We are a small maker of camera drones, and we sell through hobby dealers. They ask for a long-range 7-inch FPV quadcopter with an analogue video link, sold as a kit for the customer to assemble.

1. Volume: about 1,000 kits a year.
2. Power: the six-cell lithium-ion pack that our dealers stock, 22.2 V, 8 Ah, 80 A continuous, about 1 kg, with an XT60 plug. It is sold apart.
3. Payload: 2.5 kg, carried under the body. With it, full thrust must reach 1.8 times the all-up weight for a few seconds.
4. Endurance: 30 minutes of hover on one pack, without payload.
5. Mass: at most 650 g without pack and payload.
6. Size: with propellers and aerials on and the pack off, it fits a case of 470 x 470 x 120 mm inside.
7. Camera: our 19 mm wide unit with M2 threads in its sides. The pilot sets its tilt by hand, from level to at least 35 degrees up. At no tilt may the lens stand out past the frame's nose.
8. Electronics: our video transmitter, 36 x 29 x 12 mm, with M2 threads on a 20 mm square; a radio receiver with two aerials; boards on the common 30.5 mm square M3 pattern, so that customers can fit others. A customer may add an upright 2.4 GHz aerial.
9. Repair: the owner changes a broken arm or motor with hand tools and no soldering. Dealers should need few kinds of spare.
10. Assembly: hand tools and a soldering iron are all that the customer has.
11. Weather: dry days, up to 35 °C.
12. Our shop: we machine and mould in small batches. We keep no carbon-fibre sheet, and our moulding doesn't fill broad walls thinner than 1 mm.

# The design

**What the rotors must lift**

I allow 0.55 kg for the aircraft. With 1 kg of pack and 2.5 kg of payload that makes 4.05 kg, or 39.7 N: 9.9 N a rotor in hover. The brief's 1.8 times asks for 17.9 N a rotor, so I size rotors and arms for 20 N.

**Where the four discs go**

A 7-inch propeller sweeps 177.8 mm. The body is 45 mm wide, to hold boards of about 40 mm, and the propellers turn level with the space between its plates.

A square layout on a 320 mm diagonal puts the motors 113 mm out each way. The tips would then pass less than 4 mm from the body's corners. I widen it to 105 mm fore and aft and 120.7 mm to the side. This leaves 32 mm between front and rear discs and 10 mm beside the top plate. The holder for the optional upright aerial takes part of that gap, and leaves 5.5 mm. Diagonal propellers turn alike, and neighbours turn opposite ways.

**Separate arms under an open body**

Arms and floor cut as one plate would save four screws and four nuts, but one broken arm would scrap the whole plate. I use four loose arms, clamped between a 3 mm bottom plate and a small 3 mm belly plate. Each is held by one screw into a post and one into a press nut. The same arm, turned over or round, fits every corner, so dealers stock one.

Without carbon sheet, the choice is phenolic or glass-epoxy laminate. Glass-epoxy is stiffer but about a third heavier. I take phenolic, routed from sheet, which needs no tooling at 1,000 kits a year.

The arm is 14.5 x 6 mm. At its outer screw, 109 mm from the motor, 20 N gives 2.2 N m. On about 14 x 6 mm of net section that is 26 MPa, against roughly 100 MPa for the sheet. Stiffness is the weaker side: with a modulus of 7 GPa and 101 mm of free length the tip rises 3.8 mm at full thrust. With about 65 g at its end, the arm rings near 45 Hz.

Eight posts of 6061 aluminium, 5 mm thick and 30 mm long, carry the 2 mm top plate. The height comes from what stands inside: the stack screws end 27 mm above the floor, and the camera's corners swing on a 12.4 mm radius about mid-height. The posts are knurled, so that they can be held while the screws go in.

The payload hangs by a 16 mm strap under the belly plate, which has a slot, 20 x 3 mm, near each side. Each end of the strap goes up round the plate's edge and down through its slot, since a strap straight across would cover the heat sink's vent. At full thrust the load pulls with 49 N. Midway between screws 59 mm apart, on 19 x 3 mm of net section, that is at most 25 MPa, and a strap drawn twice as tight makes it 50.

On the screw heads alone, a flat load would lie 1.65 mm under the vent and leave 93 mm² round its rim for the air of a 254 mm² hole. Two rubber pads, 5 mm thick and stuck under the plate's ends, leave 283 mm². The arm screws are reached through holes in them.

**Motor and propeller as one drive**

Polycarbonate propellers of 88.9 mm pitch need an estimated 0.12 N m at 15,400 rpm for the laden hover, and 0.24 N m at 21,900 rpm for 20 N. A direct-drive outrunner with a 28 x 7 mm stator gives 0.18 N m continuously and 0.33 N m at its peak. Hover is therefore inside the rating, and full thrust is for seconds only.

At 1300 rpm per volt, 21,900 rpm takes 16.8 V of back-EMF, which leaves 5.4 V for losses and a sagging pack. At 1000 rpm per volt it would take 21.9 V and leave almost nothing.

The nut clamps the propeller onto the bell, so torque passes by friction. For 0.33 N m at a mean radius of 4.7 mm and a friction of 0.2, it needs 350 N. Thrust pulls the shaft upward; a washer and an M2 screw under the lower inner ring pass it through that bearing to a step in the base. The journal slides in the inner rings by hand, so no assembly force crosses the balls. An O-ring under the shaft's collar preloads both bearings.

Base and bell are 7075 aluminium, turned and then milled. The ring behind the magnets is mild steel, because it carries their flux. The propellers are moulded, one mould for each hand. Their sections stay at least 1.1 mm thick until the last 2 mm before the trailing edge, so that the mould fills. That costs some efficiency.

**Current from pack to winding**

The laden hover draws an estimated 43 A, within the XT60's 60 A. Each motor lead carries 13 A rms, within the 15 A of its three-pole MR30 plug. Full thrust draws about 125 A, and 27 A a lead against 30 A in bursts.

The speed controller has 24 transistors of 1.2 mOhm. Conduction takes 12 x 13² x 0.0012 = 2.4 W; with switching I expect about 6 W and a rise of 40 K. A finned heat sink lies under the board, above a vent through floor and belly.

The flight controller sits above it on soft grommets. The receiver's plug has five poles and is 5.8 mm wide, so it can't enter the 4.8 mm mouth of the 9 V video socket. The camera's three-pole plug could, but its own socket is on the opposite edge of the board.

Motor leads run in sleeves along the arms. The battery leads are tied to the rear left post, which takes the pull of the plug.

**Camera in the nose, aerials at the tail**

The camera pivots between two 2 mm side plates. A second screw on each side runs in a curved slot, which gives 0 to 40 degrees and clamps it. The lens reaches at most 17.2 mm ahead of the pivot; the tips of the top and bottom plates, on either side of it, reach 18.5 mm.

A printed nylon mount holds the video aerial 31 degrees above level, pointing back. Both receiver aerials lie across the tail at floor level, about 18 mm below the rear blades.

**Building and mending it**

The shop presses the nuts, and presses, bonds and balances the motors. The customer clamps the arms, screws on posts and motors, fits transmitter, receiver and tail, then the boards, leads and camera, and closes the top plate. Propellers go on last, after a test without them.

To change a motor, the owner pulls its MR30 plug, frees the leads from the arm and undoes four screws. An arm takes two screws more.

**Check against the brief**

- Volume: the methods suit 1,000 kits a year, but the machine hours for 4,000 motors are still to be worked out; only the propellers need moulds, and the battery and belly pads simple steel-rule dies.
- Pack: plug and voltage met. Full thrust draws about 125 A against its 80 A continuous and the plug's 60 A; whether both bear that for a few seconds is to be tested. A pilot who held it could burn plug or pack, so the shop sets every flight controller to ease the throttle, after those seconds, to 60 A in all and an average of 15 A a motor lead, with each rotor still free to steer. No kit is sold without this limit, and the manual tells whoever fits another flight controller to set the same. With the legs named below, the laden hover takes 13 A a lead and 44 A in all, or 54 A once the pack is down to 18 V, 3 V a cell; whether the rest is enough to steer and land is to be tested.
- Payload: 80 N against 40.2 N, with the legs named below, is 2.0 times on estimated thrust; to be tested. At 1.8 times, back-EMF takes 16.0 V of a low pack's 18 V; I must ask for the pack's resistance, and raise the rpm per volt if losses and sag take over 2 V. The belly plate bears 25 to 50 MPa on its strap, against roughly 100 for the sheet; the peak at the vent's rim is to be worked out before release. The plate stands only 5 mm off the ground. The customer must start from a stand. That is a shortfall. Before release, the frame must get legs taller than the load, whose height the brief doesn't give and I must ask for. Legs may add 45 g, and must come off for the case.
- Endurance: with legs on, 43 A x (1.60/4.05)^1.5 is 10.7 A, plus 1 A for electronics. Four fifths of 8 Ah then lasts 33 minutes; to be tested.
- Mass: 555 g estimated, and up to 600 g with legs, which leaves 50 g to spare; to be weighed.
- Size: met, 421 x 419 x 110 mm with legs off, against 470 x 470 x 120 mm.
- Camera: met, 0 to 40 degrees, set by hand once its four screws are slackened, with the lens at least 1.3 mm behind the nose, if its threads are 5.5 mm apart and its lens reaches 16 mm from the pivot, which I must ask.
- Electronics: met, with holes on 30.5 and 20 mm squares, 30 mm of height for the transmitter's 12, clips for two aerials and a holder for the upright one.
- Repair: met, with six screws at most and one kind of arm and motor; since the owner is not to solder, spare motors are sold with their half of the plug soldered on.
- Assembly: met, with keys, spanners, cutters and the iron, which also shrinks the sleeves.
- Weather: about 75 °C on the speed controller at 35 °C outside; to be tested. Motors and boards are unsealed.
- Our shop: met for what it machines and moulds, without carbon sheet and with blades at least 1.1 mm thick against 1 mm, but for their narrow trailing edges; printed nylon and boards must be ordered outside.

Weak spots: the soft arms may disturb the flight control. That stays open until a laden test flight; if they do, glass-epoxy arms of the same shape must replace them. The low pitch favours lift over speed: at 21,900 rpm it advances 32 m/s, or 117 km/h, at best. There is no fuse or switch; the pilot disarms by radio and pulls the plug. A short ahead of the speed controller would burn until then; whether to fuse the battery lead I must ask before release. What I don't accept is untested propeller roots: a thrown blade can wound, so no kit may be sold until they have held in a spin test beyond the top speed on a full pack, made thicker if need be at some cost in lift. The model still has these untested roots, and still lacks the legs.

design.py (build123d, millimetres) builds the pieces and their assembly, and ends with product, the parts list, where each made piece names the folder of its shop programs. Its other words: bodies: what moves as one, the first standing still; joins: how the copies of a body hold; joints: a tree, each at 0 in the pose drawn; holds_by: the pair that keeps a setting, or hand, or load; stops: copies that meet at the end of a range; cables: drawn only; order: each copy with the way it comes from, and how far; show: about six seconds of the product at work; in_place: wound, tied or threaded where it sits; carries: the load of its use; yearly: how many are made in a year; spec: the ratings, loads, sizes and flows of such a product; drives: what moves each axis; tools: tool points with their payload; balances: it walks, flies, swims or balances. Part 1 of 2:

FILE: design.py
"""Seven-inch FPV quadcopter. x points to the nose, y to the left, z up; it stands on its two belly pads."""
import math

from build123d import *


# ---------------------------------------------------------------- frame
DIAGONAL = 320
MOTOR_X = 105
MOTOR_Y = math.sqrt((DIAGONAL / 2) ** 2 - MOTOR_X ** 2)
BODY_W = 45
TOP_T, BOTTOM_T, BELLY_T, ARM_T, SIDE_T, PAD_T = 2, 3, 3, 6, 2, 2
POST_D, POST_H, POST_CHAMFER, KNURL_L = 5, 30, 0.2, 24  # the diamonds of the knurl aren't drawn
POST_THREAD, POST_DRILL = 7, 10  # depths at each end
BUTTON_D, BUTTON_H = 5.7, 1.65  # head of ISO 7380 M3
BELLY_PAD_L, BELLY_PAD_W, BELLY_PAD_T, BELLY_PAD_CORNER = 13, 42, 5, 5  # they keep the payload off the belly plate's vent
Z_BELLY = BELLY_PAD_T
Z_ARM = Z_BELLY + BELLY_T
Z_DECK = Z_ARM + ARM_T
Z_FLOOR = Z_DECK + BOTTOM_T
Z_ROOF = Z_FLOOR + POST_H
Z_TOP = Z_ROOF + TOP_T
M3_CLEAR, M3_CORE, M2_CLEAR, M2_CORE = 3.2, 2.5, 2.2, 1.6
LEAD_IN = 0.3
CORNERS = [(-1, -1), (1, -1), (-1, 1), (1, 1)]  # motors 1 to 4: rear right, front right, rear left, front left


def four(x, y):
    return [(sx * x, sy * y) for sx, sy in CORNERS]


def pair(x, y):
    return [(x, -y), (x, y)]


TAIL_POST, MID_POST, NOSE_POST = (-94.5, 16.5), (29.5, 15), (92, 18)
END_POSTS = pair(*TAIL_POST) + pair(*NOSE_POST)
MID_POSTS = four(*MID_POST)
ARM_BOLT = (40, 33)
PRESS_NUT_HOLE = 4.2  # shank of the M3 self-clinching nut
STACK = 30.5  # standard flight stack pattern
STACK_HOLES = four(STACK / 2, STACK / 2)
STACK_ACCESS_D = 6.5  # key holes in the belly plate
TAIL_X, TAIL_SCREW_Y = -100.5, 8
VTX_X, VTX_PATTERN = -64, 20  # standard 20 mm pattern
VTX_HOLES = [(VTX_X + x, y) for x, y in four(VTX_PATTERN / 2, VTX_PATTERN / 2)]

# Left halves of the plates' outlines, from tail to nose: x, y, corner radius
TOP_HALF = [(-84, 4.5, 4), (-108, 6.5, 1.5), (-108, 10.5, 1.5), (-95.5, BODY_W / 2, 5), (96.5, BODY_W / 2, 4), (96.5, 14, 3), (83, 10.5, 2.5)]
LOBE = [(12, BODY_W / 2, 8), (21, 27.5, 10), (37.5, 44, 3), (48.5, 36.5, 3)]  # over each arm root
REAR_LOBE = [(-x, y, r) for x, y, r in reversed(LOBE)]
BOTTOM_HALF = [(-104.3, 13, 2), (-95.5, 21.5, 5), (-85, 20, 10), (-43, 20, 7), *REAR_LOBE, *LOBE, (44, BODY_W / 2, 6), (96.5, BODY_W / 2, 4), (96.5, 14, 3), (92, 11, 3)]
BELLY_HALF = [(-37, 21.5, 6), (37, 21.5, 6)]  # its ends
ROOF_HOLES_X, ROOF_HOLE_D = (-58, 50), 17.5
ROOF_SLOTS = [(-27.5, 17), (-10.5, 24)]  # x, length across
STRAP_SLOT, STRAP_SLOT_L, SLOT_W = (14, 9.5), 24, 3
FLOOR_HOLES = [(-89, 12), (47, 14), (67, 14), (0, 18)]  # x, diameter; the last lets air to the heat sink
BELLY_VENT_D = 18
BELLY_SLOT_Y, BELLY_SLOT_L = 15.5, 20  # for the payload's strap, which goes round the plate's edge and leaves the vent free
PAD_X0, PAD_X1, PAD_CORNER, PAD_SCREW_D = -72, 65, 11, 7
PAD_HALF = [(PAD_X0, BODY_W / 2 - PAD_CORNER, 2), (PAD_X0 + PAD_CORNER, BODY_W / 2, 2), (PAD_X1 - PAD_CORNER, BODY_W / 2, 2), (PAD_X1, BODY_W / 2 - PAD_CORNER, 2)]
LABEL_X, LABEL_L, LABEL_W, LABEL_T = 15.5, 44, 18.5, 0.1

ARM_ANGLE, ARM_W = 55, 14.5
ARM_TIP = [(-15, ARM_W / 2, 10), (-2, 15.5, 7)]  # along the arm from the motor, across, radius
ARM_APEX, ARM_APEX_R = 31, 5.5
ARM_WINDOW = [(12.5, -6, 1.75), (23, 0, 1.75), (12.5, 6, 1.75)]
ARM_NECK_OUT, ARM_NECK_IN = -116, -99  # where its two edges turn into the root
ARM_ROOT = [(20, 25, 3), (20, 9, 2), (25, 0.1, 1), (38, 0.1, 1)]  # the roots stand 0.2 apart on the centre line
MOTOR_PCD, MOTOR_RELIEF_D = 19, 8  # standard 4 x M3 on 19

CAMERA_X, CAMERA_W, CAMERA_TILT, CAMERA_RANGE = 78, 19, 20, 40  # 19 mm micro camera; its tilt
CAMERA_Z = POST_H / 2
CAMERA_BACK, CAMERA_FRONT, LENS_D, LENS_L, CAMERA_CLAMP_R = 6, 8, 14, 8, 5.5
WAVE_D, WAVE_H = 5, 0.5  # DIN 137 lock washers; the four screws are slackened to set the tilt, then drawn tight
SIDE_OUTLINE = [(-6, 0), (14, 0), (17, 5), (17, 20), (11, POST_H), (-6, POST_H)]
SIDE_Y = (CAMERA_W + SIDE_T) / 2
TAB_X, TAB_L, TAB_PLAY, TOP_TAB_H, RELIEF_D = -0.5, 6, 0.1, 0.9, 1.6  # tabs and the cutter's corner reliefs
BOTTOM_TAB_H, TOP_POCKET = BOTTOM_T - 0.2, 1
TAB_CHAMFER, MOUTH_R = 0.4, 0.9  # lead-ins on the tabs and round their slots

# ---------------------------------------------------------------- motor 2807, heights from the arm's top face
BASE_D, BASE_H, BASE_SCALLOP_R, SCALLOP_ANGLES = 25.4, 4.2, 5.5, (0, 90, 270)
WAY_R, WAY_L, WAY_W = 8.5, 3, 7.5  # the leads go down through a window in the base, and out under a bridge
TAIL_D, TAIL_R = 1.2, 8.2  # the winding's three ends
TUBE_D, TUBE_TOP, TUBE_SHOULDER_D, TUBE_STEP_D = 12, 14.5, 13.4, 7.8
BEARING_BORE, BEARING_D, BEARING_W, INNER_RING_D = 4, 9, 4, 5.6  # 684ZZ
JOURNAL_D = BEARING_BORE - 0.01
SEAT_BORE = BEARING_D - 0.012  # N7, pressed against the step with retaining compound, so that the rings stay fast in a hot base
BEARINGS_Z = (2.8, TUBE_TOP - BEARING_W)
STATOR_D, STATOR_H, STATOR_Z, TEETH = 28, 7, 7.25, 12
YOKE_D, TOOTH_W, SHOE_T, SLOT_GAP, END_TURN = 15, 2, 0.9, 1.6, 2.1
AIR_GAP, GLUE = 0.4, 0.02
POLES, MAGNET_W, MAGNET_H = 14, 5, 8
MAGNET_Z = STATOR_Z + (STATOR_H - MAGNET_H) / 2
BELL_D, RING_WALL, RING_Z, RING_H, RING_CHAMFER = 33.4, 1, 4.7, 12.3, 0.2
RING_BORE = BELL_D - 2 * RING_WALL
SPIGOT_D, SPIGOT_BORE = RING_BORE - 2 * GLUE, STATOR_D + 2 * AIR_GAP
RIM_Z, RIM_H, RIM_CHAMFER = RING_Z + RING_H, 1.7, 0.7
RIB_H, RIB_GAP = 1.2, MAGNET_W + 0.1  # ribs that space the magnets
SPOKES, SPOKE_W, SPOKE_Z, WINDOW_R0, WINDOW_R1, WINDOW_CORNER = 5, 2.4, 17.2, 7.2, 14.2, 1.75
SEAT_D, SEAT_Z, CROWN_Z, BELL_HUB_D = 12.5, 20.5, 19.7, 9
STUD_D, STUD_PITCH, STUD_L, STUD_THREAD_L, PRESS = 5, 0.8, 16.5, 11.5, 0.03  # M5 propeller shaft
COLLAR_D, COLLAR_H, O_RING_D, O_RING_ROOM = 7, 0.7, 1, 0.85  # an O-ring 4 x 1 under the shaft's collar preloads the bearings
COLLAR_Z = TUBE_TOP + O_RING_ROOM
BELL_HUB_Z = COLLAR_Z + COLLAR_H
SHAFT_Z, SHAFT_TOP = BEARINGS_Z[0], SEAT_Z + STUD_L
SEAT_END, STUD_CHAMFER = SEAT_Z - 0.5, 0.6
SHAFT_THREAD, SHAFT_DRILL, RETAINER_D, RETAINER_T = 5.5, 7.5, 5.4, 0.8
PUTTY_W, PUTTY_H, PUTTY_T = 6, 1.5, 0.8  # each rotor is spun and balanced to G6.3 (0.075 g mm) by a dab inside its ring, whose size and place vary
NUT_H, NUT_FLANGE_D = 7, 10.4

# ---------------------------------------------------------------- propeller 7 x 3.5 x 3
PROP_D, PROP_PITCH, BLADES = 177.8, 88.9, 3
HUB_D, HUB_H, HUB_BORE, HUB_DRAFT = 13, 7, 5.1, 0.08
HUB_POCKET_D, HUB_POCKET_H, HUB_POCKET_R = 1.8, 4.5, 4.5
ROOT_ANGLE, ROOT_R, CAMBER = 31, 12, 0.035  # inside ROOT_R the blade untwists, and flares into the hub
NOSE_D, TRAILING_EDGE, TAPER_L = 1.1, 0.4, 2  # the section stays as thick as its round nose up to the taper, so that the mould fills
# radius, leading edge ahead of the radial line, chord, thickness, height of the chord's middle
BLADE = [(3.5, 4, 8, 4.4, 2.9), (6.2, 5.1, 10.5, 5.3, 2.9), (6.8, 4.6, 9.8, 4.6, 2.9), (7.8, 4.4, 9.6, 3.9, 2.9), (10, 4.6, 10.8, 3.5, 2.9),
         (14, 5.6, 13.4, 3, 2.7), (22, 7.2, 17.6, 2.3, 2.0), (32, 8.2, 19.8, 1.9, 2.3),
         (44, 8.2, 18.0, 1.6, 3.2), (56, 7.2, 14.8, 1.4, 3.9), (68, 5.4, 11.8, 1.25, 4.6), (78, 3.3, 9.0, 1.2, 5.1), (85, 1.2, 6.6, 1.2, 5.4),
         (PROP_D / 2 - 0.1, -0.9, 4, 1.2, 5.5)]
PROP_TURN = [52, 4, 63, 115]  # where a blade of each rotor stands
PROP_HAND = [-1, 1, 1, -1]  # 1: anticlockwise from above; diagonal rotors must turn alike, so the rear pair sets the hands of the front pair

# ---------------------------------------------------------------- electronics
BOARD_T, ESC_T, BOARD_HOLE_D, BOARD_CORNER = 1.6, 2, 4, 4
ESC_L, ESC_W, ESC_TAB_W, FC_W = 44.5, 41, 16, 40
NUT_M3_H, NUT_COLLAR, GROMMET_D, GROMMET_LIP, GROMMET_TALL = 2.4, 1.6, 6, 2.5, 3.9
Z_ESC = Z_FLOOR + NUT_M3_H + NUT_COLLAR + GROMMET_LIP
Z_FC = Z_ESC + ESC_T + GROMMET_LIP + GROMMET_TALL
PHASE_X, PHASE_Y, PHASE_HOLE = [-9.5, -5.7, -1.9, 1.9, 5.7, 9.5], 18.6, 1.5
BATTERY_PAD, BATTERY_HOLE = (-21.2, 4.2), 3.6
CAPACITOR_PADS, CAPACITOR_HOLE = pair(-22.6, 1.5), 0.9
FET_L, FET_W, FET_H, FET_PITCH, FET_Y = 6, 5, 1, 5.8, 13  # SON 5 x 6
FET_REAR, FET_FRONT = (14.5, 8.6), (15.15, 8.75)
# Each motor's three half bridges: x, y and the way that the phase end faces. One transistor lies on top and one underneath.
BRIDGES = [[(sx * x, sy * y, turn) for x, y, turn in ((FET_PITCH / 2, FET_Y, sy * 90), (1.5 * FET_PITCH, FET_Y, sy * 90), (*FET_FRONT, 180) if sx > 0 else (*FET_REAR, sy * 90))]
           for sx, sy in CORNERS]
SINK_H, SINK_FLOOR, SINK_GROOVE, SINK_PITCH, SINK_GROOVES, SINK_PAD_T = 3, 1, 2, 3.3, 9, 0.5
SINK_REAR, SINK_FRONT, SINK_NECK, SINK_SIDE, SINK_NOTCH = -17.3, 18.3, (11.5, 11.7), 16.3, (14.5, 5.8)  # cut back round the grommets and the socket
SINK_PAD_Y = 9.5  # each pad's inner edge, between the rear and the front transistor
SH_DEPTH, SH_H, SH_PLUG_OUT, SH_GRIP = 4.25, 2.95, 2, 0.04  # JST SH, 1 mm pitch
SH_POLES = {"Three": 3, "Four": 4, "Five": 5, "Eight": 8}
SH_EDGE = 19.5  # the sockets' mouths, from the middle of the stack
# poles, y or x along the edge, the way the mouth faces. The receiver's plug has a fifth, empty pole, so that it is too wide for the video socket's 9 V.
FC_SOCKETS = {"esc": (8, 0, 0), "camera": (3, 9.4, 0), "video": (4, 6.5, 180), "receiver": (5, -6, 180)}
USB_W, USB_H, USB_L, USB_EDGE = 8.9, 3.2, 7.35, 20.5  # USB-C
USB_PEG_HOLE, USB_PEG_X, USB_PEG_BACK = 0.65, 2.89, 6.28  # the socket's locating pegs, from its mouth
CAPACITOR_D, CAPACITOR_L, CAPACITOR_PITCH, CAPACITOR_LEG_D = 10, 20, 5, 0.6
CAPACITOR_AT, CAPACITOR_SKEW, CAPACITOR_RISE = (-26.5, -0.3, 34.95), 19, 10  # it lies on the two battery leads, just behind its pads
TIE_W, TIE_T, TIE_HEAD = 2.5, 1, (4.7, 5, 3.6)
TIE_AT, POST_TIE_Z, POST_TIE_SLANT = 16, 40.85, 45  # one tie along the capacitor, and one crosswise round the battery leads and the rear left post
VTX_L, VTX_W, VTX_BASE_H, VTX_BOARD_T, VTX_LID_H, VTX_MMCX_Y, VTX_SOCKET_Y = 36, 29, 4.2, 1, 6.8, -6, -10.5
VTX_PORT_Z = VTX_BASE_H + VTX_BOARD_T
MMCX_W, MMCX_OUT, MMCX_TAIL, MMCX_TURN, PIGTAIL_LOOP, PIGTAIL_R = 3.6, 2.7, 6, 55, (-69, 1.5), 11  # right-angle plug; the lead's slack lies in a loop on the lid
RX_X, RX_L, RX_W, RX_H, TAPE_T = -33.5, 13, 21, 3.5, 1

# ---------------------------------------------------------------- antennas and plugs
SMA_AT, SMA_ANGLE = (-10, 18.5), 31  # on the tail mount
SMA_D, SMA_PITCH, SMA_AF, SMA_L, SMA_WALL, SMA_NUT_H = 6.35, 25.4 / 36, 8, 9, 2.5, 2  # SMA, 1/4-36
SMA_BARREL_AF, SMA_BARREL_L, SMA_TAIL_L, PRINT_PLAY = 12, 9, 8, 0.25
VIDEO_STEM_D, VIDEO_STEM_L, VIDEO_CAP_D, VIDEO_CAP_L, VIDEO_NUT_L = 3.6, 107, 15.5, 13, 8
T_HALF, T_HUB_D, T_HUB_HALF, T_WIRE_D, T_TIP_D, T_TIP_L, T_STUB = 57, 4.6, 15, 1.7, 3.2, 10, 6.5
T_INNER, T_OUTER, CHANNEL_ANGLE = (-8, 0), (-22.6, -0.8), 49  # on the tail mount
CLIP_BORE, CLIP_MOUTH, EYE_W = T_HUB_D - 0.2, 3.9, 8  # the clips squeeze the antennas' soft hubs
STUB_SLOT, STUB_LEAN, SADDLE_Z, SADDLE_H = 3.6, 45, 2.5, 2  # each antenna's stub stands between two stops
FOOT_T, CHEEK_W, CHEEK_T, HEAD_ROOM_D = 3, 9.6, 1.5, 6.2
LUG_T, LUG_FLOOR, UPRIGHT_EYE, UPRIGHT_EYE_W, UPRIGHT_Z = 3.5, 2.2, (-9, 6.3), 7, (-18, 12.5)
MR30_W, MR30_T, MR30_PITCH, MR30_PIN, MR30_SHEATH, MR30_FLANGE, MR30_NOSE = 11.2, 4.8, 3.5, 1.5, 5, 1.5, 6.5
MR30_AT, MR30_SKEW, MR30_RISE = (48, 42, 20.35), 28, 16
XT60_W, XT60_T, XT60_L, XT60_PITCH, XT60_SHEATH = 15.6, 8, 17, 7.2, 9
PHASE_D, BATTERY_D, SIGNAL_D = 2.2, 4.2, 0.8  # 18, 12 and 30 AWG silicone wire
AERIAL_D, PIGTAIL_D = 1.1, 1.8  # coaxial leads: 1.13 and RG178
SLEEVE_FROM, SLEEVE_L, BOOT_FROM, BOOT_L, SLEEVE_WALL = 38, 45, 10.5, 17, 0.3
LEAD_Z, LEAD_PITCH = PHASE_D / 2 + SLEEVE_WALL + 0.05, PHASE_D + 0.05

LOW = (Align.CENTER, Align.CENTER, Align.MIN)
HIGH = (Align.CENTER, Align.CENTER, Align.MAX)


# ---------------------------------------------------------------- sketches and helpers
def rounded(corners):
    """A closed outline through corners (x, y, radius)."""
    with BuildSketch() as outline:
        Polygon(*[c[:2] for c in corners], align=None)
        for x, y, radius in corners:
            if radius:
                fillet(outline.vertices().sort_by_distance((x, y, 0))[0], radius)
    face = outline.face()
    return face if face.normal_at().Z > 0 else -face


def both_sides(half):
    return [(x, -y, r) for x, y, r in half] + half[::-1]


def along_arm(s, w=0.0):
    """A place on the front left arm, s outward of the motor and w to its left."""
    a = math.radians(ARM_ANGLE)
    return MOTOR_X + s * math.cos(a) - w * math.sin(a), MOTOR_Y + s * math.sin(a) + w * math.cos(a)


def half_section(points):
    """The face (radius, height) that a round piece is revolved from."""
    return Face(Wire.make_polygon([(r, 0, z) for r, z in points]))


def drill_point(d):
    return d / 2 / math.tan(math.radians(59))


def tab_slot():
    """The slot for a camera plate's tab, relieved at its corners."""
    length, width = TAB_L + 2 * TAB_PLAY, SIDE_T + 2 * TAB_PLAY
    with BuildSketch() as slot:
        Rectangle(length, width)
        with GridLocations(length - RELIEF_D, width, 2, 2):
            Circle(RELIEF_D / 2)
    return slot.sketch


def slot_mouth():
    """The outer edge of that slot's lead-in."""
    with BuildSketch() as mouth:
        RectangleRounded(TAB_L + 2 * (TAB_PLAY + LEAD_IN), SIDE_T + 2 * (TAB_PLAY + LEAD_IN), MOUTH_R)
    return mouth.sketch


def roof_openings():
    """The holes and strap slots that the top plate and its pad share."""
    with BuildSketch() as openings:
        with Locations(*[(x, 0) for x in ROOF_HOLES_X]):
            Circle(ROOF_HOLE_D / 2)
        for x, length in ROOF_SLOTS:
            with Locations((x, 0)):
                SlotOverall(length, SLOT_W, rotation=90)
        with Locations(*pair(*STRAP_SLOT)):
            SlotOverall(STRAP_SLOT_L, SLOT_W)
    return openings.sketch


TAB_PLACES = pair(CAMERA_X + TAB_X, SIDE_Y)


# ---------------------------------------------------------------- frame
def make_top_plate():
    with BuildPart() as plate:
        with BuildSketch():
            add(rounded(both_sides(TOP_HALF)))
            add(roof_openings(), mode=Mode.SUBTRACT)
            with Locations(*END_POSTS, *MID_POSTS):
                Circle(M3_CLEAR / 2, mode=Mode.SUBTRACT)
        extrude(amount=TOP_T)
        with BuildSketch():
            with Locations(*TAB_PLACES):
                add(tab_slot())
        extrude(amount=TOP_POCKET, mode=Mode.SUBTRACT)
        with BuildSketch():
            with Locations(*TAB_PLACES):
                add(slot_mouth())
        extrude(amount=2 * LEAD_IN, taper=45, mode=Mode.SUBTRACT)
    return plate.part


def make_bottom_plate():
    with BuildPart() as plate:
        with BuildSketch():
            add(rounded(both_sides(BOTTOM_HALF)))
            for x, d in FLOOR_HOLES:
                with Locations((x, 0)):
                    Circle(d / 2, mode=Mode.SUBTRACT)
            with Locations(*END_POSTS, *MID_POSTS, *STACK_HOLES, *pair(TAIL_X, TAIL_SCREW_Y)):
                Circle(M3_CLEAR / 2, mode=Mode.SUBTRACT)
            with Locations(*four(*ARM_BOLT)):
                Circle(PRESS_NUT_HOLE / 2, mode=Mode.SUBTRACT)
            with Locations(*VTX_HOLES):
                Circle(M2_CLEAR / 2, mode=Mode.SUBTRACT)
            with Locations(*TAB_PLACES):
                add(tab_slot(), mode=Mode.SUBTRACT)
        extrude(amount=BOTTOM_T)
        with BuildSketch(Plane.XY.offset(BOTTOM_T).rotated((180, 0, 0))):
            with Locations(*TAB_PLACES):
                add(slot_mouth())
        extrude(amount=2 * LEAD_IN, taper=45, mode=Mode.SUBTRACT)
    return plate.part


def make_belly_plate():
    with BuildPart() as plate:
        with BuildSketch():
            add(rounded(both_sides(BELLY_HALF)))
            Circle(BELLY_VENT_D / 2, mode=Mode.SUBTRACT)
            with Locations(*pair(0, BELLY_SLOT_Y)):
                SlotOverall(BELLY_SLOT_L, SLOT_W, mode=Mode.SUBTRACT)
            with Locations(*MID_POSTS):
                Circle(M3_CLEAR / 2, mode=Mode.SUBTRACT)
            with Locations(*STACK_HOLES):
                Circle(STACK_ACCESS_D / 2, mode=Mode.SUBTRACT)
        extrude(amount=BELLY_T)
    return plate.part


def make_arm():
    """The front left arm; turned over or round, it serves at all four corners."""
    outline = [*ARM_ROOT, (*along_arm(ARM_NECK_OUT, -ARM_W / 2), 15),
               *[(*along_arm(s, -w), r) for s, w, r in ARM_TIP], (*along_arm(ARM_APEX), ARM_APEX_R),
               *[(*along_arm(s, w), r) for s, w, r in reversed(ARM_TIP)], (*along_arm(ARM_NECK_IN, ARM_W / 2), 30)]
    with BuildPart() as arm:
        with BuildSketch():
            add(rounded(outline))
            add(rounded([(*along_arm(s, w), r) for s, w, r in ARM_WINDOW]), mode=Mode.SUBTRACT)
            with Locations(MID_POST, ARM_BOLT):
                Circle(M3_CLEAR / 2, mode=Mode.SUBTRACT)
            with Locations((MOTOR_X, MOTOR_Y)):
                Circle(MOTOR_RELIEF_D / 2, mode=Mode.SUBTRACT)
                with PolarLocations(MOTOR_PCD / 2, 4, ARM_ANGLE + 45):
                    Circle(M3_CLEAR / 2, mode=Mode.SUBTRACT)
        extrude(amount=ARM_T)
    return arm.part


def make_camera_plate():
    """Drawn flat: x to the nose, y up from the floor."""
    with BuildPart() as plate:
        with BuildSketch() as outline:
            with Locations((TAB_X, (POST_H + TOP_TAB_H - BOTTOM_TAB_H) / 2)):
                Rectangle(TAB_L, POST_H + TOP_TAB_H + BOTTOM_TAB_H)
            chamfer(outline.vertices(), TAB_CHAMFER)
            Polygon(*SIDE_OUTLINE, align=None)
            with Locations((TAB_X, CAMERA_Z)):
                with GridLocations(TAB_L + RELIEF_D, POST_H, 2, 2):
                    Circle(RELIEF_D / 2, mode=Mode.SUBTRACT)
            with Locations((0, CAMERA_Z)):
                Circle(M2_CLEAR / 2, mode=Mode.SUBTRACT)
            with BuildLine(mode=Mode.PRIVATE):
                swing = CenterArc((0, CAMERA_Z), CAMERA_CLAMP_R, 1, CAMERA_RANGE - 2)
            SlotArc(swing, M2_CLEAR, mode=Mode.SUBTRACT)
        extrude(amount=SIDE_T)
    return plate.part


def make_post():
    bore = [(1.5 + LEAD_IN, 0), (1.5, LEAD_IN), (1.5, POST_THREAD), (M3_CORE / 2, POST_THREAD), (M3_CORE / 2, POST_DRILL), (0, POST_DRILL + drill_point(M3_CORE))]
    with BuildPart() as post:
        Cylinder(POST_D / 2, POST_H, align=LOW)
        chamfer(post.edges().filter_by(GeomType.CIRCLE), POST_CHAMFER)
        revolve(half_section([(0, 0), *bore]), Axis.Z, mode=Mode.SUBTRACT)
        revolve(half_section([(r, POST_H - z) for r, z in [(0, 0), *bore]]), Axis.Z, mode=Mode.SUBTRACT)
    return post.part


def make_battery_pad():
    # self-adhesive rubber; the fine grain of its face is left off
    with BuildPart() as pad:
        with BuildSketch():
            add(rounded(both_sides(PAD_HALF)))
            add(roof_openings(), mode=Mode.SUBTRACT)
            with Locations(*MID_POSTS):
                Circle(PAD_SCREW_D / 2, mode=Mode.SUBTRACT)
        extrude(amount=PAD_T)
    return pad.part


def make_belly_pad():
    # self-adhesive rubber; the heads of the inner arm screws lie in its holes
    with BuildPart() as pad:
        with BuildSketch():
            RectangleRounded(BELLY_PAD_L, BELLY_PAD_W, BELLY_PAD_CORNER)
            with Locations(*pair(0, MID_POST[1])):
                Circle(PAD_SCREW_D / 2, mode=Mode.SUBTRACT)
        extrude(amount=BELLY_PAD_T)
    return pad.part


def make_label():
    with BuildPart() as label:
        with BuildSketch():
            RectangleRounded(LABEL_L, LABEL_W, 1.5)
        extrude(amount=LABEL_T)
    return label.part


# ---------------------------------------------------------------- motor
def make_motor_base():
    lower_seat, upper_seat, r = BEARINGS_Z[0] + BEARING_W, BEARINGS_Z[1], SEAT_BORE / 2
    with BuildPart() as base:
        revolve(half_section([
            (r + LEAD_IN, 0), (BASE_D / 2, 0), (BASE_D / 2, BASE_H), (TUBE_SHOULDER_D / 2, BASE_H), (TUBE_SHOULDER_D / 2, STATOR_Z), (TUBE_D / 2, STATOR_Z),
            (TUBE_D / 2, TUBE_TOP - LEAD_IN), (TUBE_D / 2 - LEAD_IN, TUBE_TOP), (r + LEAD_IN, TUBE_TOP), (r, TUBE_TOP - LEAD_IN), (r, upper_seat),
            (TUBE_STEP_D / 2, upper_seat), (TUBE_STEP_D / 2, lower_seat), (r, lower_seat), (r, LEAD_IN)]), Axis.Z)
        with Locations(*[Rot(0, 0, angle) * Pos(BASE_D / 2, 0) for angle in SCALLOP_ANGLES]):
            Cylinder(BASE_SCALLOP_R, BASE_H, align=LOW, mode=Mode.SUBTRACT)  # ways for air
        with BuildSketch():
            with Locations((-WAY_R, 0)):
                SlotOverall(WAY_W, WAY_L, rotation=90)
        extrude(amount=BASE_H, mode=Mode.SUBTRACT)
        with Locations((-WAY_R, 0)):
            Box(BASE_D, WAY_W, 2 * LEAD_Z, align=(Align.MAX, Align.CENTER, Align.MIN), mode=Mode.SUBTRACT)  # the bridge holds the boot down on the arm, clear of the ring
        with PolarLocations(MOTOR_PCD / 2, 4, 45):
            Cylinder(1.5, BASE_H, align=LOW, mode=Mode.SUBTRACT)
    return base.part


def make_stator_core():
    with BuildPart() as core:
        with BuildSketch():
            Circle(STATOR_D / 2)
            Circle(STATOR_D / 2 - SHOE_T, mode=Mode.SUBTRACT)
            with PolarLocations(STATOR_D / 2, TEETH, 180 / TEETH):
                Rectangle(4 * SHOE_T, SLOT_GAP, mode=Mode.SUBTRACT)
            with PolarLocations(STATOR_D / 4, TEETH):
                Rectangle(STATOR_D / 2 - SHOE_T, TOOTH_W)
            Circle(YOKE_D / 2)
            Circle(TUBE_D / 2 + GLUE, mode=Mode.SUBTRACT)
        extrude(amount=STATOR_H)
    return core.part


def make_stator_winding():
    """Twelve coils, the ring of wire that joins them under the core, and the three ends that the leads are soldered to."""
    inner, outer = YOKE_D / 2 + 0.1, STATOR_D / 2 - SHOE_T - 0.35
    height = STATOR_H + 2 * END_TURN
    with BuildPart() as coil:
        for radius, width in ((inner, 3.6), (outer, 5.8)):
            with BuildSketch(Plane.YZ.offset(radius)):
                with Locations((0, STATOR_H / 2)):
                    RectangleRounded(width, height, 0.45 * width)
        loft()
        Box(STATOR_D, TOOTH_W, STATOR_H, align=LOW, mode=Mode.SUBTRACT)
    with BuildPart() as winding:
        with PolarLocations(0, TEETH):
            add(coil.part)
        with BuildSketch(Plane.XY.offset(-0.4)):
            Circle(inner + 1.2)
            Circle(inner - 0.5, mode=Mode.SUBTRACT)
        extrude(amount=-1)
        with BuildSketch(Plane.XY.offset(-1)):
            with Locations(*[(-TAIL_R, k * LEAD_PITCH) for k in (-1, 0, 1)]):
                Circle(TAIL_D / 2)
        extrude(amount=1 + LEAD_Z - TAIL_D / 2 - STATOR_Z)
    return winding.part


def make_bearing_outer():
    with BuildPart() as ring:
        Cylinder(BEARING_D / 2, BEARING_W, align=LOW)
        chamfer(ring.edges().filter_by(GeomType.CIRCLE), 0.15)
        Cylinder(INNER_RING_D / 2 + 0.1, BEARING_W, align=LOW, mode=Mode.SUBTRACT)
        with Locations((0, 0, 0), (0, 0, BEARING_W)):
            Cylinder(TUBE_STEP_D / 2, 0.6, mode=Mode.SUBTRACT)  # the shields lie below the rings' faces
    return ring.part


def ring(outside, bore, height):
    with BuildPart() as part:
        Cylinder(outside / 2, height, align=LOW)
        Cylinder(bore / 2, height, align=LOW, mode=Mode.SUBTRACT)
    return part.part


def make_bearing_inner():
    return ring(INNER_RING_D, BEARING_BORE, BEARING_W)


def bell_window():
    """One opening between two spokes, about the x axis."""
    with BuildSketch() as window:
        Circle(WINDOW_R1)
        Circle(WINDOW_R0, mode=Mode.SUBTRACT)
        half_angle = math.pi / SPOKES
        apex = SPOKE_W / 2 / math.sin(half_angle)
        Polygon((apex, 0), *[(apex + BELL_D, way * BELL_D * math.tan(half_angle)) for way in (-1, 1)], align=None, mode=Mode.INTERSECT)
        fillet(window.vertices(), WINDOW_CORNER)
    return window.sketch


RIB_Z = MAGNET_Z + MAGNET_H - RIB_H
BELL_CROWN = [(BELL_D / 2, RIM_Z + RIM_H - RIM_CHAMFER), (BELL_D / 2 - RIM_CHAMFER, RIM_Z + RIM_H), (WINDOW_R1, RIM_Z + RIM_H),
              (SEAT_D / 2 + SEAT_Z - CROWN_Z, CROWN_Z), (SEAT_D / 2, SEAT_Z)]


def make_bell():
    r = STUD_D / 2
    with BuildPart() as bell:
        revolve(half_section([
            (r + LEAD_IN, BELL_HUB_Z), (BELL_HUB_D / 2, BELL_HUB_Z), (BELL_HUB_D / 2, SPOKE_Z), (SPIGOT_BORE / 2, SPOKE_Z), (SPIGOT_BORE / 2, RIB_Z),
            (SPIGOT_D / 2 - LEAD_IN, RIB_Z), (SPIGOT_D / 2, RIB_Z + LEAD_IN), (SPIGOT_D / 2, RIM_Z), (BELL_D / 2, RIM_Z), *BELL_CROWN,
            (r, SEAT_Z), (r, BELL_HUB_Z + LEAD_IN)]), Axis.Z)
        with BuildSketch(Plane.XY.offset(SPOKE_Z)):
            with PolarLocations(0, SPOKES):
                add(bell_window())
        extrude(amount=SEAT_Z - SPOKE_Z, mode=Mode.SUBTRACT)
        with BuildSketch(Plane.XY.offset(RIB_Z)):
            with PolarLocations(SPIGOT_BORE / 2, POLES):
                Rectangle(4, RIB_GAP)
        extrude(amount=RIB_H, mode=Mode.SUBTRACT)
    return bell.part


def make_flux_ring():
    with BuildPart() as flux:
        Cylinder(BELL_D / 2, RING_H, align=LOW)
        Cylinder(RING_BORE / 2, RING_H, align=LOW, mode=Mode.SUBTRACT)
        below, above = flux.edges().filter_by(GeomType.CIRCLE).group_by(Axis.Z)
        chamfer([*above, below.sort_by(SortBy.RADIUS)[-1]], RING_CHAMFER)
    return flux.part


def make_balancing_putty():
    with BuildPart() as putty:
        with BuildSketch():
            Circle(RING_BORE / 2)
            Circle(RING_BORE / 2 - PUTTY_T, mode=Mode.SUBTRACT)
            Rectangle(BELL_D, PUTTY_W, align=(Align.MIN, Align.CENTER), mode=Mode.INTERSECT)
        extrude(amount=-PUTTY_H)
    return putty.part


def make_magnet():
    with BuildPart() as magnet:
        with BuildSketch():
            Circle(SPIGOT_D / 2)
            Circle(SPIGOT_BORE / 2, mode=Mode.SUBTRACT)
            Rectangle(BELL_D, MAGNET_W, align=(Align.MIN, Align.CENTER), mode=Mode.INTERSECT)
        extrude(amount=MAGNET_H)
    return magnet.part


def make_shaft():
    journal, seat, stud = JOURNAL_D / 2, (STUD_D + PRESS) / 2, STUD_D / 2
    with BuildPart() as shaft:
        revolve(half_section([
            (0, SHAFT_Z + SHAFT_DRILL + drill_point(M2_CORE)), (M2_CORE / 2, SHAFT_Z + SHAFT_DRILL), (M2_CORE / 2, SHAFT_Z + SHAFT_THREAD), (1, SHAFT_Z + SHAFT_THREAD),
            (1, SHAFT_Z), (journal - LEAD_IN, SHAFT_Z), (journal, SHAFT_Z + LEAD_IN), (journal, COLLAR_Z),
            (COLLAR_D / 2, COLLAR_Z), (COLLAR_D / 2, BELL_HUB_Z), (seat, BELL_HUB_Z), (seat, SEAT_END), (stud, SEAT_Z - 0.2),
            (stud, SHAFT_TOP - STUD_CHAMFER), (stud - STUD_CHAMFER, SHAFT_TOP), (0, SHAFT_TOP)]), Axis.Z)
    return shaft.part


def make_retaining_washer():
    return ring(RETAINER_D, M2_CLEAR, RETAINER_T)


def make_o_ring():
    with BuildPart() as o_ring:
        Torus((BEARING_BORE + O_RING_D) / 2, O_RING_D / 2)
    return o_ring.part


def make_propeller_nut():
    with BuildPart() as nut:
        revolve(half_section([(0, 0), (NUT_FLANGE_D / 2, 0), (NUT_FLANGE_D / 2, 0.7), (3.8, 1.5), (3.8, NUT_H - 0.8), (3.2, NUT_H), (0, NUT_H)]), Axis.Z)
        with BuildSketch(Plane.XY.offset(0.5)):
            RegularPolygon(4, 6, major_radius=False)
            Circle(4.5, mode=Mode.INTERSECT)
        extrude(amount=4.5)
        Cylinder(STUD_D / 2, NUT_H, align=LOW, mode=Mode.SUBTRACT)
    return nut.part


# ---------------------------------------------------------------- propeller
CHORD_STEPS = (0, 0.006, 0.025, 0.07, 0.17, 0.35, 0.6, 0.8, 0.92, 1)


def blade_line(station, face):
    """Points from the leading to the trailing edge: face 1 the back, -1 the underside, 0 the camber line."""
    radius, lead, chord, thickness, height = station
    angle = min(math.atan(PROP_PITCH / (2 * math.pi * radius)), math.radians(ROOT_ANGLE * min(1, radius / ROOT_R)))
    points = []
    for u in CHORD_STEPS:
        nose = NOSE_D * math.sqrt(1 - math.exp(-4 * u * chord / NOSE_D))
        belly = (thickness - NOSE_D) * math.sqrt(27 * u) * (1 - u) / 2  # thickest at a third of the chord
        taper = (NOSE_D - TRAILING_EDGE) * max(0, 1 - (1 - u) * chord / TAPER_L) ** 2
        rise = (4 * CAMBER * chord * u * (1 - u) + face * (nose + belly - taper) / 2) / math.cos(angle)
        ahead = lead - u * chord * math.cos(angle)
        turn = ahead / radius
        place = (radius * math.cos(turn), radius * math.sin(turn)) if BLADE[0][0] < radius < ROOT_R else (radius, ahead)  # the root's sections lie round the hub
        points.append(Vector(*place, height + (0.5 - u) * chord * math.sin(angle) + rise))
    return points


def blade_section(station):
    points = blade_line(station, 1)[:0:-1] + blade_line(station, -1)
    steps = [math.sqrt(u) for u in CHORD_STEPS]
    aerofoil = Edge.make_spline(points, parameters=[1 - s for s in steps[:0:-1]] + [1 + s for s in steps])
    return Wire([aerofoil, Edge.make_line(points[-1], points[0])])


def make_propeller_ccw():
    blade = Solid.make_loft([blade_section(station) for station in BLADE])
    with BuildPart() as prop:
        Cone(HUB_D / 2 + HUB_DRAFT, HUB_D / 2, HUB_H, align=LOW, rotation=(0, 0, 180 / BLADES))
        with PolarLocations(0, BLADES):
            add(blade)
        Cone(HUB_BORE / 2 + HUB_DRAFT, HUB_BORE / 2, HUB_H, align=LOW, mode=Mode.SUBTRACT)
        with PolarLocations(HUB_POCKET_R, BLADES, 180 / BLADES):
            Cone(HUB_POCKET_D / 2, HUB_POCKET_D / 2 - HUB_DRAFT, HUB_POCKET_H, align=LOW, mode=Mode.SUBTRACT)
    return prop.part


def make_propeller_cw():
    with BuildPart() as prop:
        add(make_propeller_ccw())
        mirror(about=Plane.XZ, mode=Mode.REPLACE)
    return prop.part


# ---------------------------------------------------------------- boards
ESC_TAIL = ESC_W / 2 - ESC_L
ESC_OUTLINE = both_sides([(ESC_TAIL, ESC_TAB_W / 2, 1.5), (-ESC_W / 2, ESC_TAB_W / 2, 1), (-ESC_W / 2, ESC_W / 2, BOARD_CORNER), (ESC_W / 2, ESC_W / 2, BOARD_CORNER)])
FC_OUTLINE = both_sides([(-FC_W / 2, FC_W / 2, BOARD_CORNER), (FC_W / 2, FC_W / 2, BOARD_CORNER)])
PHASE_PADS = [(x, side * PHASE_Y) for side in (-1, 1) for x in PHASE_X]


def make_speed_controller():
    with BuildPart() as board:
        with BuildSketch():
            add(rounded(ESC_OUTLINE))
            for places, d in ((STACK_HOLES, BOARD_HOLE_D), (PHASE_PADS, PHASE_HOLE), (pair(*BATTERY_PAD), BATTERY_HOLE), (CAPACITOR_PADS, CAPACITOR_HOLE)):
                with Locations(*places):
                    Circle(d / 2, mode=Mode.SUBTRACT)
        extrude(amount=ESC_T)
    return board.part


def make_flight_controller():
    with BuildPart() as board:
        with BuildSketch():
            add(rounded(FC_OUTLINE))
            with Locations(*STACK_HOLES):
                Circle(BOARD_HOLE_D / 2, mode=Mode.SUBTRACT)
            with Locations(*[(x, USB_EDGE - USB_PEG_BACK) for x in (-USB_PEG_X, USB_PEG_X)]):
                Circle(USB_PEG_HOLE / 2, mode=Mode.SUBTRACT)
        extrude(amount=BOARD_T)
    return board.part


def make_transistor():
    with BuildPart() as fet:
        Box(FET_L, FET_W, FET_H, align=LOW)
    return fet.part


def sink_side():
    """The heat sink's left edge, from tail to nose."""
    (x, y), (_, notch) = SINK_NECK, SINK_NOTCH
    return [(SINK_REAR, y, 0.5), (-x, y, 2), (-x, SINK_SIDE, 0.5), (x, SINK_SIDE, 0.5), (x, y, 2), (SINK_FRONT, y, 0.5), (SINK_FRONT, notch, 0.5)]


def make_thermal_pad():
    """It covers the six lower transistors of one side."""
    x, rear, front = SINK_NECK[0], FET_REAR[1] - FET_L / 2, SINK_NOTCH[1]
    with BuildPart() as pad:
        with BuildSketch():
            add(rounded([*sink_side(), (x, front, 0.5), (x, SINK_PAD_Y, 0.5), (-x, SINK_PAD_Y, 0.5), (-x, rear, 0.5), (SINK_REAR, rear, 0.5)]))
        extrude(amount=SINK_PAD_T / 2, both=True)
    return pad.part


def make_heat_sink():
    """Its fins run fore and aft, in the stream between the board and the floor."""
    with BuildPart() as sink:
        with BuildSketch():
            add(rounded(both_sides([*sink_side(), (*SINK_NOTCH, 2)])))
        extrude(amount=SINK_H)
        with Locations((0, 0, SINK_FLOOR)):
            with GridLocations(0, SINK_PITCH, 1, SINK_GROOVES):
                Box(ESC_W, SINK_GROOVE, SINK_H, align=LOW, mode=Mode.SUBTRACT)
    return sink.part


def grommet(below, board):
    with BuildPart() as part:
        Cylinder(GROMMET_D / 2, below + board + GROMMET_LIP, align=LOW)
        chamfer(part.edges().filter_by(GeomType.CIRCLE), 0.5)
        with BuildSketch(Plane.XY.offset(below)):
            Circle(GROMMET_D)
            Circle(BOARD_HOLE_D / 2, mode=Mode.SUBTRACT)
        extrude(amount=board, mode=Mode.SUBTRACT)
        Cylinder(1.5, 20, mode=Mode.SUBTRACT)
    return part.part


def make_short_grommet():
    return grommet(GROMMET_LIP, ESC_T)


def make_tall_grommet():
    return grommet(GROMMET_TALL, BOARD_T)


SH_Z = SH_H / 2


def sh_socket(poles):
    """Its mouth lies on x = 0 and faces +x."""
    with BuildPart() as socket:
        Box(SH_DEPTH, poles + 2, SH_H, align=(Align.MAX, Align.CENTER, Align.MIN))
        with Locations((0, 0, SH_Z)):
            Box(6, poles + 0.8, 1.9, mode=Mode.SUBTRACT)
    return socket.part


def sh_plug(poles):
    with BuildPart() as plug:
        with Locations((0, 0, SH_Z)):
            Box(3, poles + 0.8 + SH_GRIP, 1.9, align=(Align.MAX, Align.CENTER, Align.CENTER))
            Box(SH_PLUG_OUT, poles + 2, 2.6, align=(Align.MIN, Align.CENTER, Align.CENTER))
    return plug.part


def make_usb_socket():
    with BuildPart() as socket:
        with BuildSketch(Plane.YZ):
            with Locations((0, USB_H / 2)):
                SlotOverall(USB_W, USB_H)
        extrude(amount=-USB_L)
        with BuildSketch(Plane.YZ):
            with Locations((0, USB_H / 2)):
                SlotOverall(8.3, 2.6)
                Rectangle(6.7, 0.7, mode=Mode.SUBTRACT)
        extrude(amount=-6.2, mode=Mode.SUBTRACT)
    return socket.part


CAPACITOR = Pos(*CAPACITOR_AT) * Rot(0, 0, CAPACITOR_SKEW) * Rot(0, CAPACITOR_RISE, 0)
LEADS_UNDER = math.sqrt(((CAPACITOR_D + BATTERY_D) / 2) ** 2 - (BATTERY_D / 2) ** 2)  # the battery leads' centres, below the capacitor's axis


def make_capacitor():
    """The origin is the middle of the end that its legs leave; they are bent down into the speed controller, and cut to 14 long."""
    with BuildPart() as capacitor:
        with BuildSketch(Plane.YZ):
            Circle(CAPACITOR_D / 2)
        extrude(amount=-CAPACITOR_L)
        fillet(capacitor.edges().filter_by(GeomType.CIRCLE), 0.8)
        for x, y in CAPACITOR_PADS:
            side = math.copysign(CAPACITOR_PITCH / 2, y)
            above, end = [(CAPACITOR.inverse() * Pos(x, y, z)).position for z in (Z_ESC + ESC_T + 3, Z_ESC)]
            with BuildLine() as leg:
                FilletPolyline((-1, side, 0), (2.5, side, 0), above, end, radius=1.2)
            with BuildSketch(Plane.YZ.offset(-1)):
                with Locations((side, 0)):
                    Circle(CAPACITOR_LEG_D / 2)
            sweep(path=leg.line)
    return capacitor.part


def tie(rounds, head):
    """A cable tie in the y-z plane, drawn tight round circles (y, z, diameter); head: the place of its lock."""
    with BuildSketch() as bundle:
        for y, z, d in rounds:
            with Locations((y, z)):
                Circle(d / 2)
        make_hull()
    with BuildPart() as band:
        with BuildSketch(Plane.YZ):
            add(bundle.sketch)
            offset(amount=TIE_T)
            add(bundle.sketch, mode=Mode.SUBTRACT)
        extrude(amount=TIE_W / 2, both=True)
        with Locations(head):
            Box(*TIE_HEAD, align=LOW)
    return band.part


def make_cable_tie():
    """The origin lies on the capacitor's axis."""
    return tie([(0, 0, CAPACITOR_D), *[(y, -LEADS_UNDER, BATTERY_D) for y in (-BATTERY_D / 2, BATTERY_D / 2)]], Rot(-60, 0, 0) * Pos(0, 0, CAPACITOR_D / 2))


TIED_Y = [-POST_D / 2 - BATTERY_D / 2, -POST_D / 2 - 1.5 * BATTERY_D]  # the red and the black lead, from the post's axis


def make_post_tie():
    """The origin lies on the post's axis. The band crosses post and leads aslant, so each of them takes more room in its plane."""
    slant = math.radians(POST_TIE_SLANT)
    rounds = [(y, way * (d / 2 * (1 / math.cos(slant) - 1) + TIE_W / 2 * math.tan(slant)), d) for y, d in ((0, POST_D), (TIED_Y[1], BATTERY_D)) for way in (-1, 1)]
    return tie(rounds, Pos(0, TIED_Y[1] - BATTERY_D / 2, 0) * Rot(90, 0, 0))


def make_camera():
    """The origin lies on its pivot; it looks along +x."""
    with BuildPart() as camera:
        with BuildSketch(Plane.YZ.offset(-CAMERA_BACK)):
            RectangleRounded(CAMERA_W, CAMERA_W, 2)
        extrude(amount=CAMERA_BACK + CAMERA_FRONT)
        with BuildSketch(Plane.YZ.offset(CAMERA_FRONT)):
            Circle(LENS_D / 2)
        extrude(amount=LENS_L)
        chamfer(camera.edges().group_by(Axis.X)[-1], 0.8)
        with BuildSketch(Plane.YZ.offset(CAMERA_FRONT + LENS_L)):
            Circle(4.5)
        extrude(amount=-0.8, mode=Mode.SUBTRACT)
        with Locations(*[(x, side * CAMERA_W / 2, 0) for x in (0, CAMERA_CLAMP_R) for side in (-1, 1)]):
            Cylinder(1, 8, rotation=(90, 0, 0), mode=Mode.SUBTRACT)
        with Locations((-CAMERA_BACK, 0, 0)):
            Box(6, 3.8, 1.9, mode=Mode.SUBTRACT)  # JST SH socket
    return camera.part


def make_lens():
    with BuildPart() as lens:
        with BuildSketch(Plane.XZ):
            with BuildLine():
                Polyline((0, 0.8), (0, 0), (4.5, 0), (4.5, 0.2))
                RadiusArc((4.5, 0.2), (0, 0.8), -17)
            make_face()
        revolve(axis=Axis.Z)
    return lens.part


def make_transmitter_base():
    with BuildPart() as base:
        with BuildSketch():
            RectangleRounded(VTX_L, VTX_W, 2)
        extrude(amount=VTX_BASE_H)
        with GridLocations(VTX_PATTERN, VTX_PATTERN, 2, 2):
            Cylinder(1, VTX_BASE_H - 0.4, align=LOW, mode=Mode.SUBTRACT)
    return base.part


def make_transmitter_board():
    with BuildPart() as board:
        with BuildSketch():
            RectangleRounded(VTX_L, VTX_W, 2)
        extrude(amount=VTX_BOARD_T)
    return board.part


def make_transmitter_lid():
    with BuildPart() as lid:
        with BuildSketch():
            RectangleRounded(VTX_L, VTX_W, 2)
        extrude(amount=VTX_LID_H)
        chamfer(lid.edges().group_by(Axis.Z)[-1], 0.5)
        with Locations((0, 0, VTX_LID_H)):
            with GridLocations(0, 2.6, 1, 7):
                Box(VTX_L, 1.4, 4, mode=Mode.SUBTRACT)  # fins
            with GridLocations(VTX_L - 5, VTX_W - 5, 2, 2):
                Cylinder(2, 2, mode=Mode.SUBTRACT)
                Cylinder(1.6, 1, align=HIGH)  # the heads of its own screws
                for turn in (0, 90):
                    Box(1.8, 0.5, 1.2, rotation=(0, 0, turn), mode=Mode.SUBTRACT)
        with Locations((-VTX_L / 2, VTX_MMCX_Y, 2)):
            Cylinder(1.5, 8, rotation=(0, 90, 0), mode=Mode.SUBTRACT)  # MMCX socket
        with Locations(*[(-VTX_L / 2, y, VTX_LID_H / 2) for y in (-11, -9.2)]):
            Box(2, 0.8, 5, mode=Mode.SUBTRACT)  # vents
        with Locations((VTX_L / 2, VTX_SOCKET_Y, SH_Z)):
            Box(6, 4.8, 1.9, mode=Mode.SUBTRACT)  # JST SH socket
    return lid.part


def make_mmcx_plug():
    """It goes into its socket along -z, and its lead leaves along +x."""
    with BuildPart() as plug:
        revolve(half_section([(0, -4), (1.5, -4), (1.5, 0), (1.7, 0), (1.7, MMCX_OUT), (0, MMCX_OUT)]), Axis.Z)
        with Locations((0, 0, MMCX_OUT)):
            Box(MMCX_W, MMCX_W, MMCX_W)
            Cylinder(1.3, MMCX_TAIL, align=LOW, rotation=(0, 90, 0))
    return plug.part


def make_receiver():
    with BuildPart() as receiver:
        Box(RX_L, RX_W, RX_H, align=LOW)
        fillet(receiver.edges().filter_by(Axis.Y), 1)  # its shrink sleeve
    return receiver.part


def make_foam_tape():
    with BuildPart() as tape:
        Box(RX_L - 2, RX_W - 2, TAPE_T, align=LOW)
    return tape.part


# ---------------------------------------------------------------- tail
SMA_PLANE = Plane((SMA_AT[0], 0, SMA_AT[1]), x_dir=(0, 1, 0), z_dir=(-math.cos(math.radians(SMA_ANGLE)), 0, math.sin(math.radians(SMA_ANGLE))))

def clip_opening():
    """The bore of a clip for a T antenna, with its mouth and lead-in toward -y."""
    with BuildSketch() as opening:
        Circle(CLIP_BORE / 2)
        with Locations((0, -EYE_W / 2)):
            Rectangle(CLIP_MOUTH, EYE_W)
        Polygon((-CLIP_MOUTH / 2, -2.2), (-3.2, -5), (3.2, -5), (CLIP_MOUTH / 2, -2.2), align=None)
    return opening.sketch


def make_tail_mount():
    """The origin lies on the floor between its two screws."""
    channel, inside, heel, back = Location(T_OUTER, CHANNEL_ANGLE), CHEEK_W / 2 - CHEEK_T, -5.4, -11
    with BuildPart() as mount:
        with BuildSketch():
            SlotCenterToCenter(2 * TAIL_SCREW_Y, 7.6, rotation=90)
            with Locations((heel + 2, 0)):
                Rectangle(4, 28)
        extrude(amount=FOOT_T)
        with BuildSketch(Plane.XZ):  # the legs, as wide as the barrel; the jack slides in over their front slope
            Polygon((3.8, 0), (3.8, 6.5), (-3.9, 11.1), (-2.4, 13.7), (back, 16), (back, SADDLE_Z), (heel, SADDLE_Z), (heel, 0), align=None)
        extrude(amount=SMA_BARREL_AF / 2, both=True)
        with BuildSketch(Plane.XZ):  # the channel's walls
            with Locations(channel * Pos(10, -1)):
                Rectangle(20, 7)
        extrude(amount=CHEEK_W / 2, both=True)
        with BuildSketch(Plane.XZ):  # the passage between them
            with Locations((0, FOOT_T)):
                Rectangle(60, 30, align=(Align.CENTER, Align.MIN))
            with Locations(channel):
                Rectangle(12, 12)
            with Locations(channel * Pos(5.5, -3.6)):
                Rectangle(11, 1.8, mode=Mode.SUBTRACT)  # the channel's floor
            with Locations((back, SADDLE_Z)):
                Rectangle(heel - back, SADDLE_H, align=Align.MIN, mode=Mode.SUBTRACT)  # the saddle over the inner antenna
        extrude(amount=inside, both=True, mode=Mode.SUBTRACT)
        with Locations((back, 0, 0)):
            Box(9, STUB_SLOT, SADDLE_Z + SADDLE_H, align=(Align.MIN, Align.CENTER, Align.MIN), mode=Mode.SUBTRACT)
        with BuildSketch(SMA_PLANE):
            RegularPolygon(SMA_BARREL_AF / 2, 8, major_radius=False, rotation=22.5)
        extrude(amount=-SMA_BARREL_L)
        with BuildSketch(SMA_PLANE.offset(-SMA_WALL)):
            RegularPolygon(SMA_AF / 2 + PRINT_PLAY, 6, major_radius=False, rotation=30)  # keys the SMA jack
        extrude(amount=SMA_WALL - SMA_BARREL_L - PRINT_PLAY, mode=Mode.SUBTRACT)
        with BuildSketch(SMA_PLANE):
            Circle(SMA_D / 2 + PRINT_PLAY)
        extrude(amount=-SMA_WALL, mode=Mode.SUBTRACT)
        for y in (-10, 14):  # the inner antenna's eyes
            with BuildSketch(Plane.XZ.offset(-y)):
                with Locations(T_INNER):
                    RectangleRounded(EYE_W, EYE_W, 1)
            extrude(amount=4)
        for y in (-STUB_SLOT / 2, 8):  # the outer antenna's clips
            with BuildSketch(Plane.XZ.offset(-y)):
                with Locations(channel * Pos(0, -0.5)):
                    Circle(CLIP_BORE / 2 + 1.9)
            extrude(amount=8 - STUB_SLOT / 2)
        with BuildSketch(Plane.XZ):
            with Locations(T_INNER, channel * Rot(0, 0, 180)):
                add(clip_opening())
            with Locations(channel * Pos(7, 0), channel * Pos(15, -0.6)):
                Circle(1.1)  # holes for ties
        extrude(amount=15, both=True, mode=Mode.SUBTRACT)
        with Locations(*pair(0, TAIL_SCREW_Y)):
            Cylinder(1.7, FOOT_T, align=LOW, mode=Mode.SUBTRACT)
            with Locations((0, 0, FOOT_T)):
                Cylinder(HEAD_ROOM_D / 2, POST_H, align=LOW, mode=Mode.SUBTRACT)
    return mount.part


def make_antenna_holder():
    """Holds a short 2.4 GHz T antenna upright instead. The origin lies on the top plate, on its screw."""
    (x, y), (bottom, top) = UPRIGHT_EYE, UPRIGHT_Z
    with BuildSketch() as plate:
        with Locations((-TAIL_POST[0], -TAIL_POST[1])):
            add(rounded(both_sides(TOP_HALF)))
        offset(amount=PRINT_PLAY)
    with BuildPart() as holder:
        with BuildSketch():
            add(rounded([(-4, 9.8, 0), (-4, -2, 1), (-2, -4, 1), (2, -4, 1), (4, -2, 1), (4, 9.8, 0)]))
        extrude(amount=LUG_T)
        with BuildSketch():  # a lip along the plate's side and its slanted end keeps it from turning either way
            Polygon((4, 0), (4, 9.8), (-6, 9.8), (-6, 4.8), (-9.2, 1.7), (-7, -0.6), align=None)
            add(plate.sketch, mode=Mode.SUBTRACT)
        extrude(amount=-TOP_T)
        with BuildSketch(Plane.XZ.offset(-9.8)):
            Polygon((-6, LUG_T), (2, LUG_T), (-1, top - 3), (-6, top - 1), align=None)
        extrude(amount=3.4)
        with BuildSketch(Plane.XY.offset(bottom)):
            with Locations((-4.75, 7.3)):
                Rectangle(2.5, 5)
        extrude(amount=top - bottom)
        for z in (bottom, top - UPRIGHT_EYE_W):
            with BuildSketch(Plane.XY.offset(z)):
                with Locations((x, y)):
                    RectangleRounded(UPRIGHT_EYE_W, UPRIGHT_EYE_W, 1.2)
                    Circle(CLIP_BORE / 2, mode=Mode.SUBTRACT)
            extrude(amount=UPRIGHT_EYE_W)
        # the antenna goes in from below, its stub through the lower eye's mouth; turned, the stub is caught between the eyes
        with BuildSketch(Plane.XY.offset(bottom)):
            with Locations(Location((x, y), 180)):
                add(clip_opening())
        extrude(amount=UPRIGHT_EYE_W, mode=Mode.SUBTRACT)
        Cylinder(1.7, LUG_T, align=LOW, mode=Mode.SUBTRACT)
        with Locations((0, 0, LUG_FLOOR)):
            Cylinder(HEAD_ROOM_D / 2, LUG_T, align=LOW, mode=Mode.SUBTRACT)
    return holder.part


def make_t_antenna():
    """The dipole lies along y, and its lead leaves along +z."""
    hub, wire, tip = T_HUB_D / 2, T_WIRE_D / 2, T_TIP_D / 2
    half = [(hub, T_HUB_HALF), (1.4, T_HUB_HALF + 2.5), (wire, T_HUB_HALF + 2.5), (wire, T_HALF - T_TIP_L), (tip, T_HALF - T_TIP_L + 0.6), (tip, T_HALF - 1.2), (1.1, T_HALF - 0.3), (0, T_HALF)]
    with BuildPart() as antenna:
        with BuildSketch():
            Polygon(*[(r, -y) for r, y in reversed(half)], *half, align=None)
        revolve(axis=Axis.Y)
        Cone(2, 1.2, T_STUB, align=LOW)
    return antenna.part


def make_sma_jack():
    with BuildPart() as jack:
        with BuildSketch(Plane.XY.offset(-SMA_WALL)):
            RegularPolygon(SMA_AF / 2, 6, major_radius=False, rotation=30)
        extrude(amount=-2)
        with Locations((0, 0, -SMA_WALL)):
            Cylinder(SMA_D / 2, SMA_L + SMA_WALL, align=LOW)
            Cylinder(1.7, SMA_TAIL_L, align=HIGH)
    return jack.part


def make_sma_nut():
    with BuildPart() as nut:
        Cylinder(5, 0.6, align=LOW)
        with BuildSketch():
            RegularPolygon(SMA_AF / 2, 6, major_radius=False)
        extrude(amount=SMA_NUT_H)
        Cylinder(SMA_D / 2, SMA_NUT_H, align=LOW, mode=Mode.SUBTRACT)
    return nut.part


SMA_GRIP = 5  # of the antenna's plug on the jack


def make_sma_plug():
    with BuildPart() as plug:
        Cylinder(3.8, VIDEO_NUT_L, align=LOW)
        with BuildSketch(Plane.XY.offset(2)):
            RegularPolygon(SMA_AF / 2, 6, major_radius=False, rotation=15)
            Circle(4.5, mode=Mode.INTERSECT)
        extrude(amount=VIDEO_NUT_L - 2)
        Cylinder(SMA_D / 2, SMA_GRIP, align=LOW, mode=Mode.SUBTRACT)
    return plug.part


def make_video_antenna():
    stem, cap, top = VIDEO_STEM_D / 2, VIDEO_CAP_D / 2, VIDEO_STEM_L + VIDEO_CAP_L
    with BuildPart() as antenna:
        revolve(half_section([(0, 0), (2.8, 0), (2.8, 6), (2.3, 6), (2.3, 7), (2.6, 7), (2.5, 9), (2.1, 9), (2.1, 10), (2.4, 10), (2.3, 12), (stem, 12),
                              (stem, VIDEO_STEM_L), (cap, VIDEO_STEM_L), (cap, top), (0, top)]), Axis.Z)
        fillet([e for e in antenna.edges().filter_by(GeomType.CIRCLE) if e.radius > cap - 0.1], 1.5)
    return antenna.part


# ---------------------------------------------------------------- power plugs: the wires enter at the origin, the mouth faces +x
def plug_outline(width, thickness):
    """Square toward -y and bevelled toward +y, so that it mates one way only. On an XT60 the square side is plus."""
    w, t, bevel = width / 2, thickness / 2, 0.3 * thickness
    return rounded([(-w, -t, 0.5), (w - bevel, -t, 0.5), (w, bevel - t, 0.5), (w, t - bevel, 0.5), (w - bevel, t, 0.5), (-w, t, 0.5)])
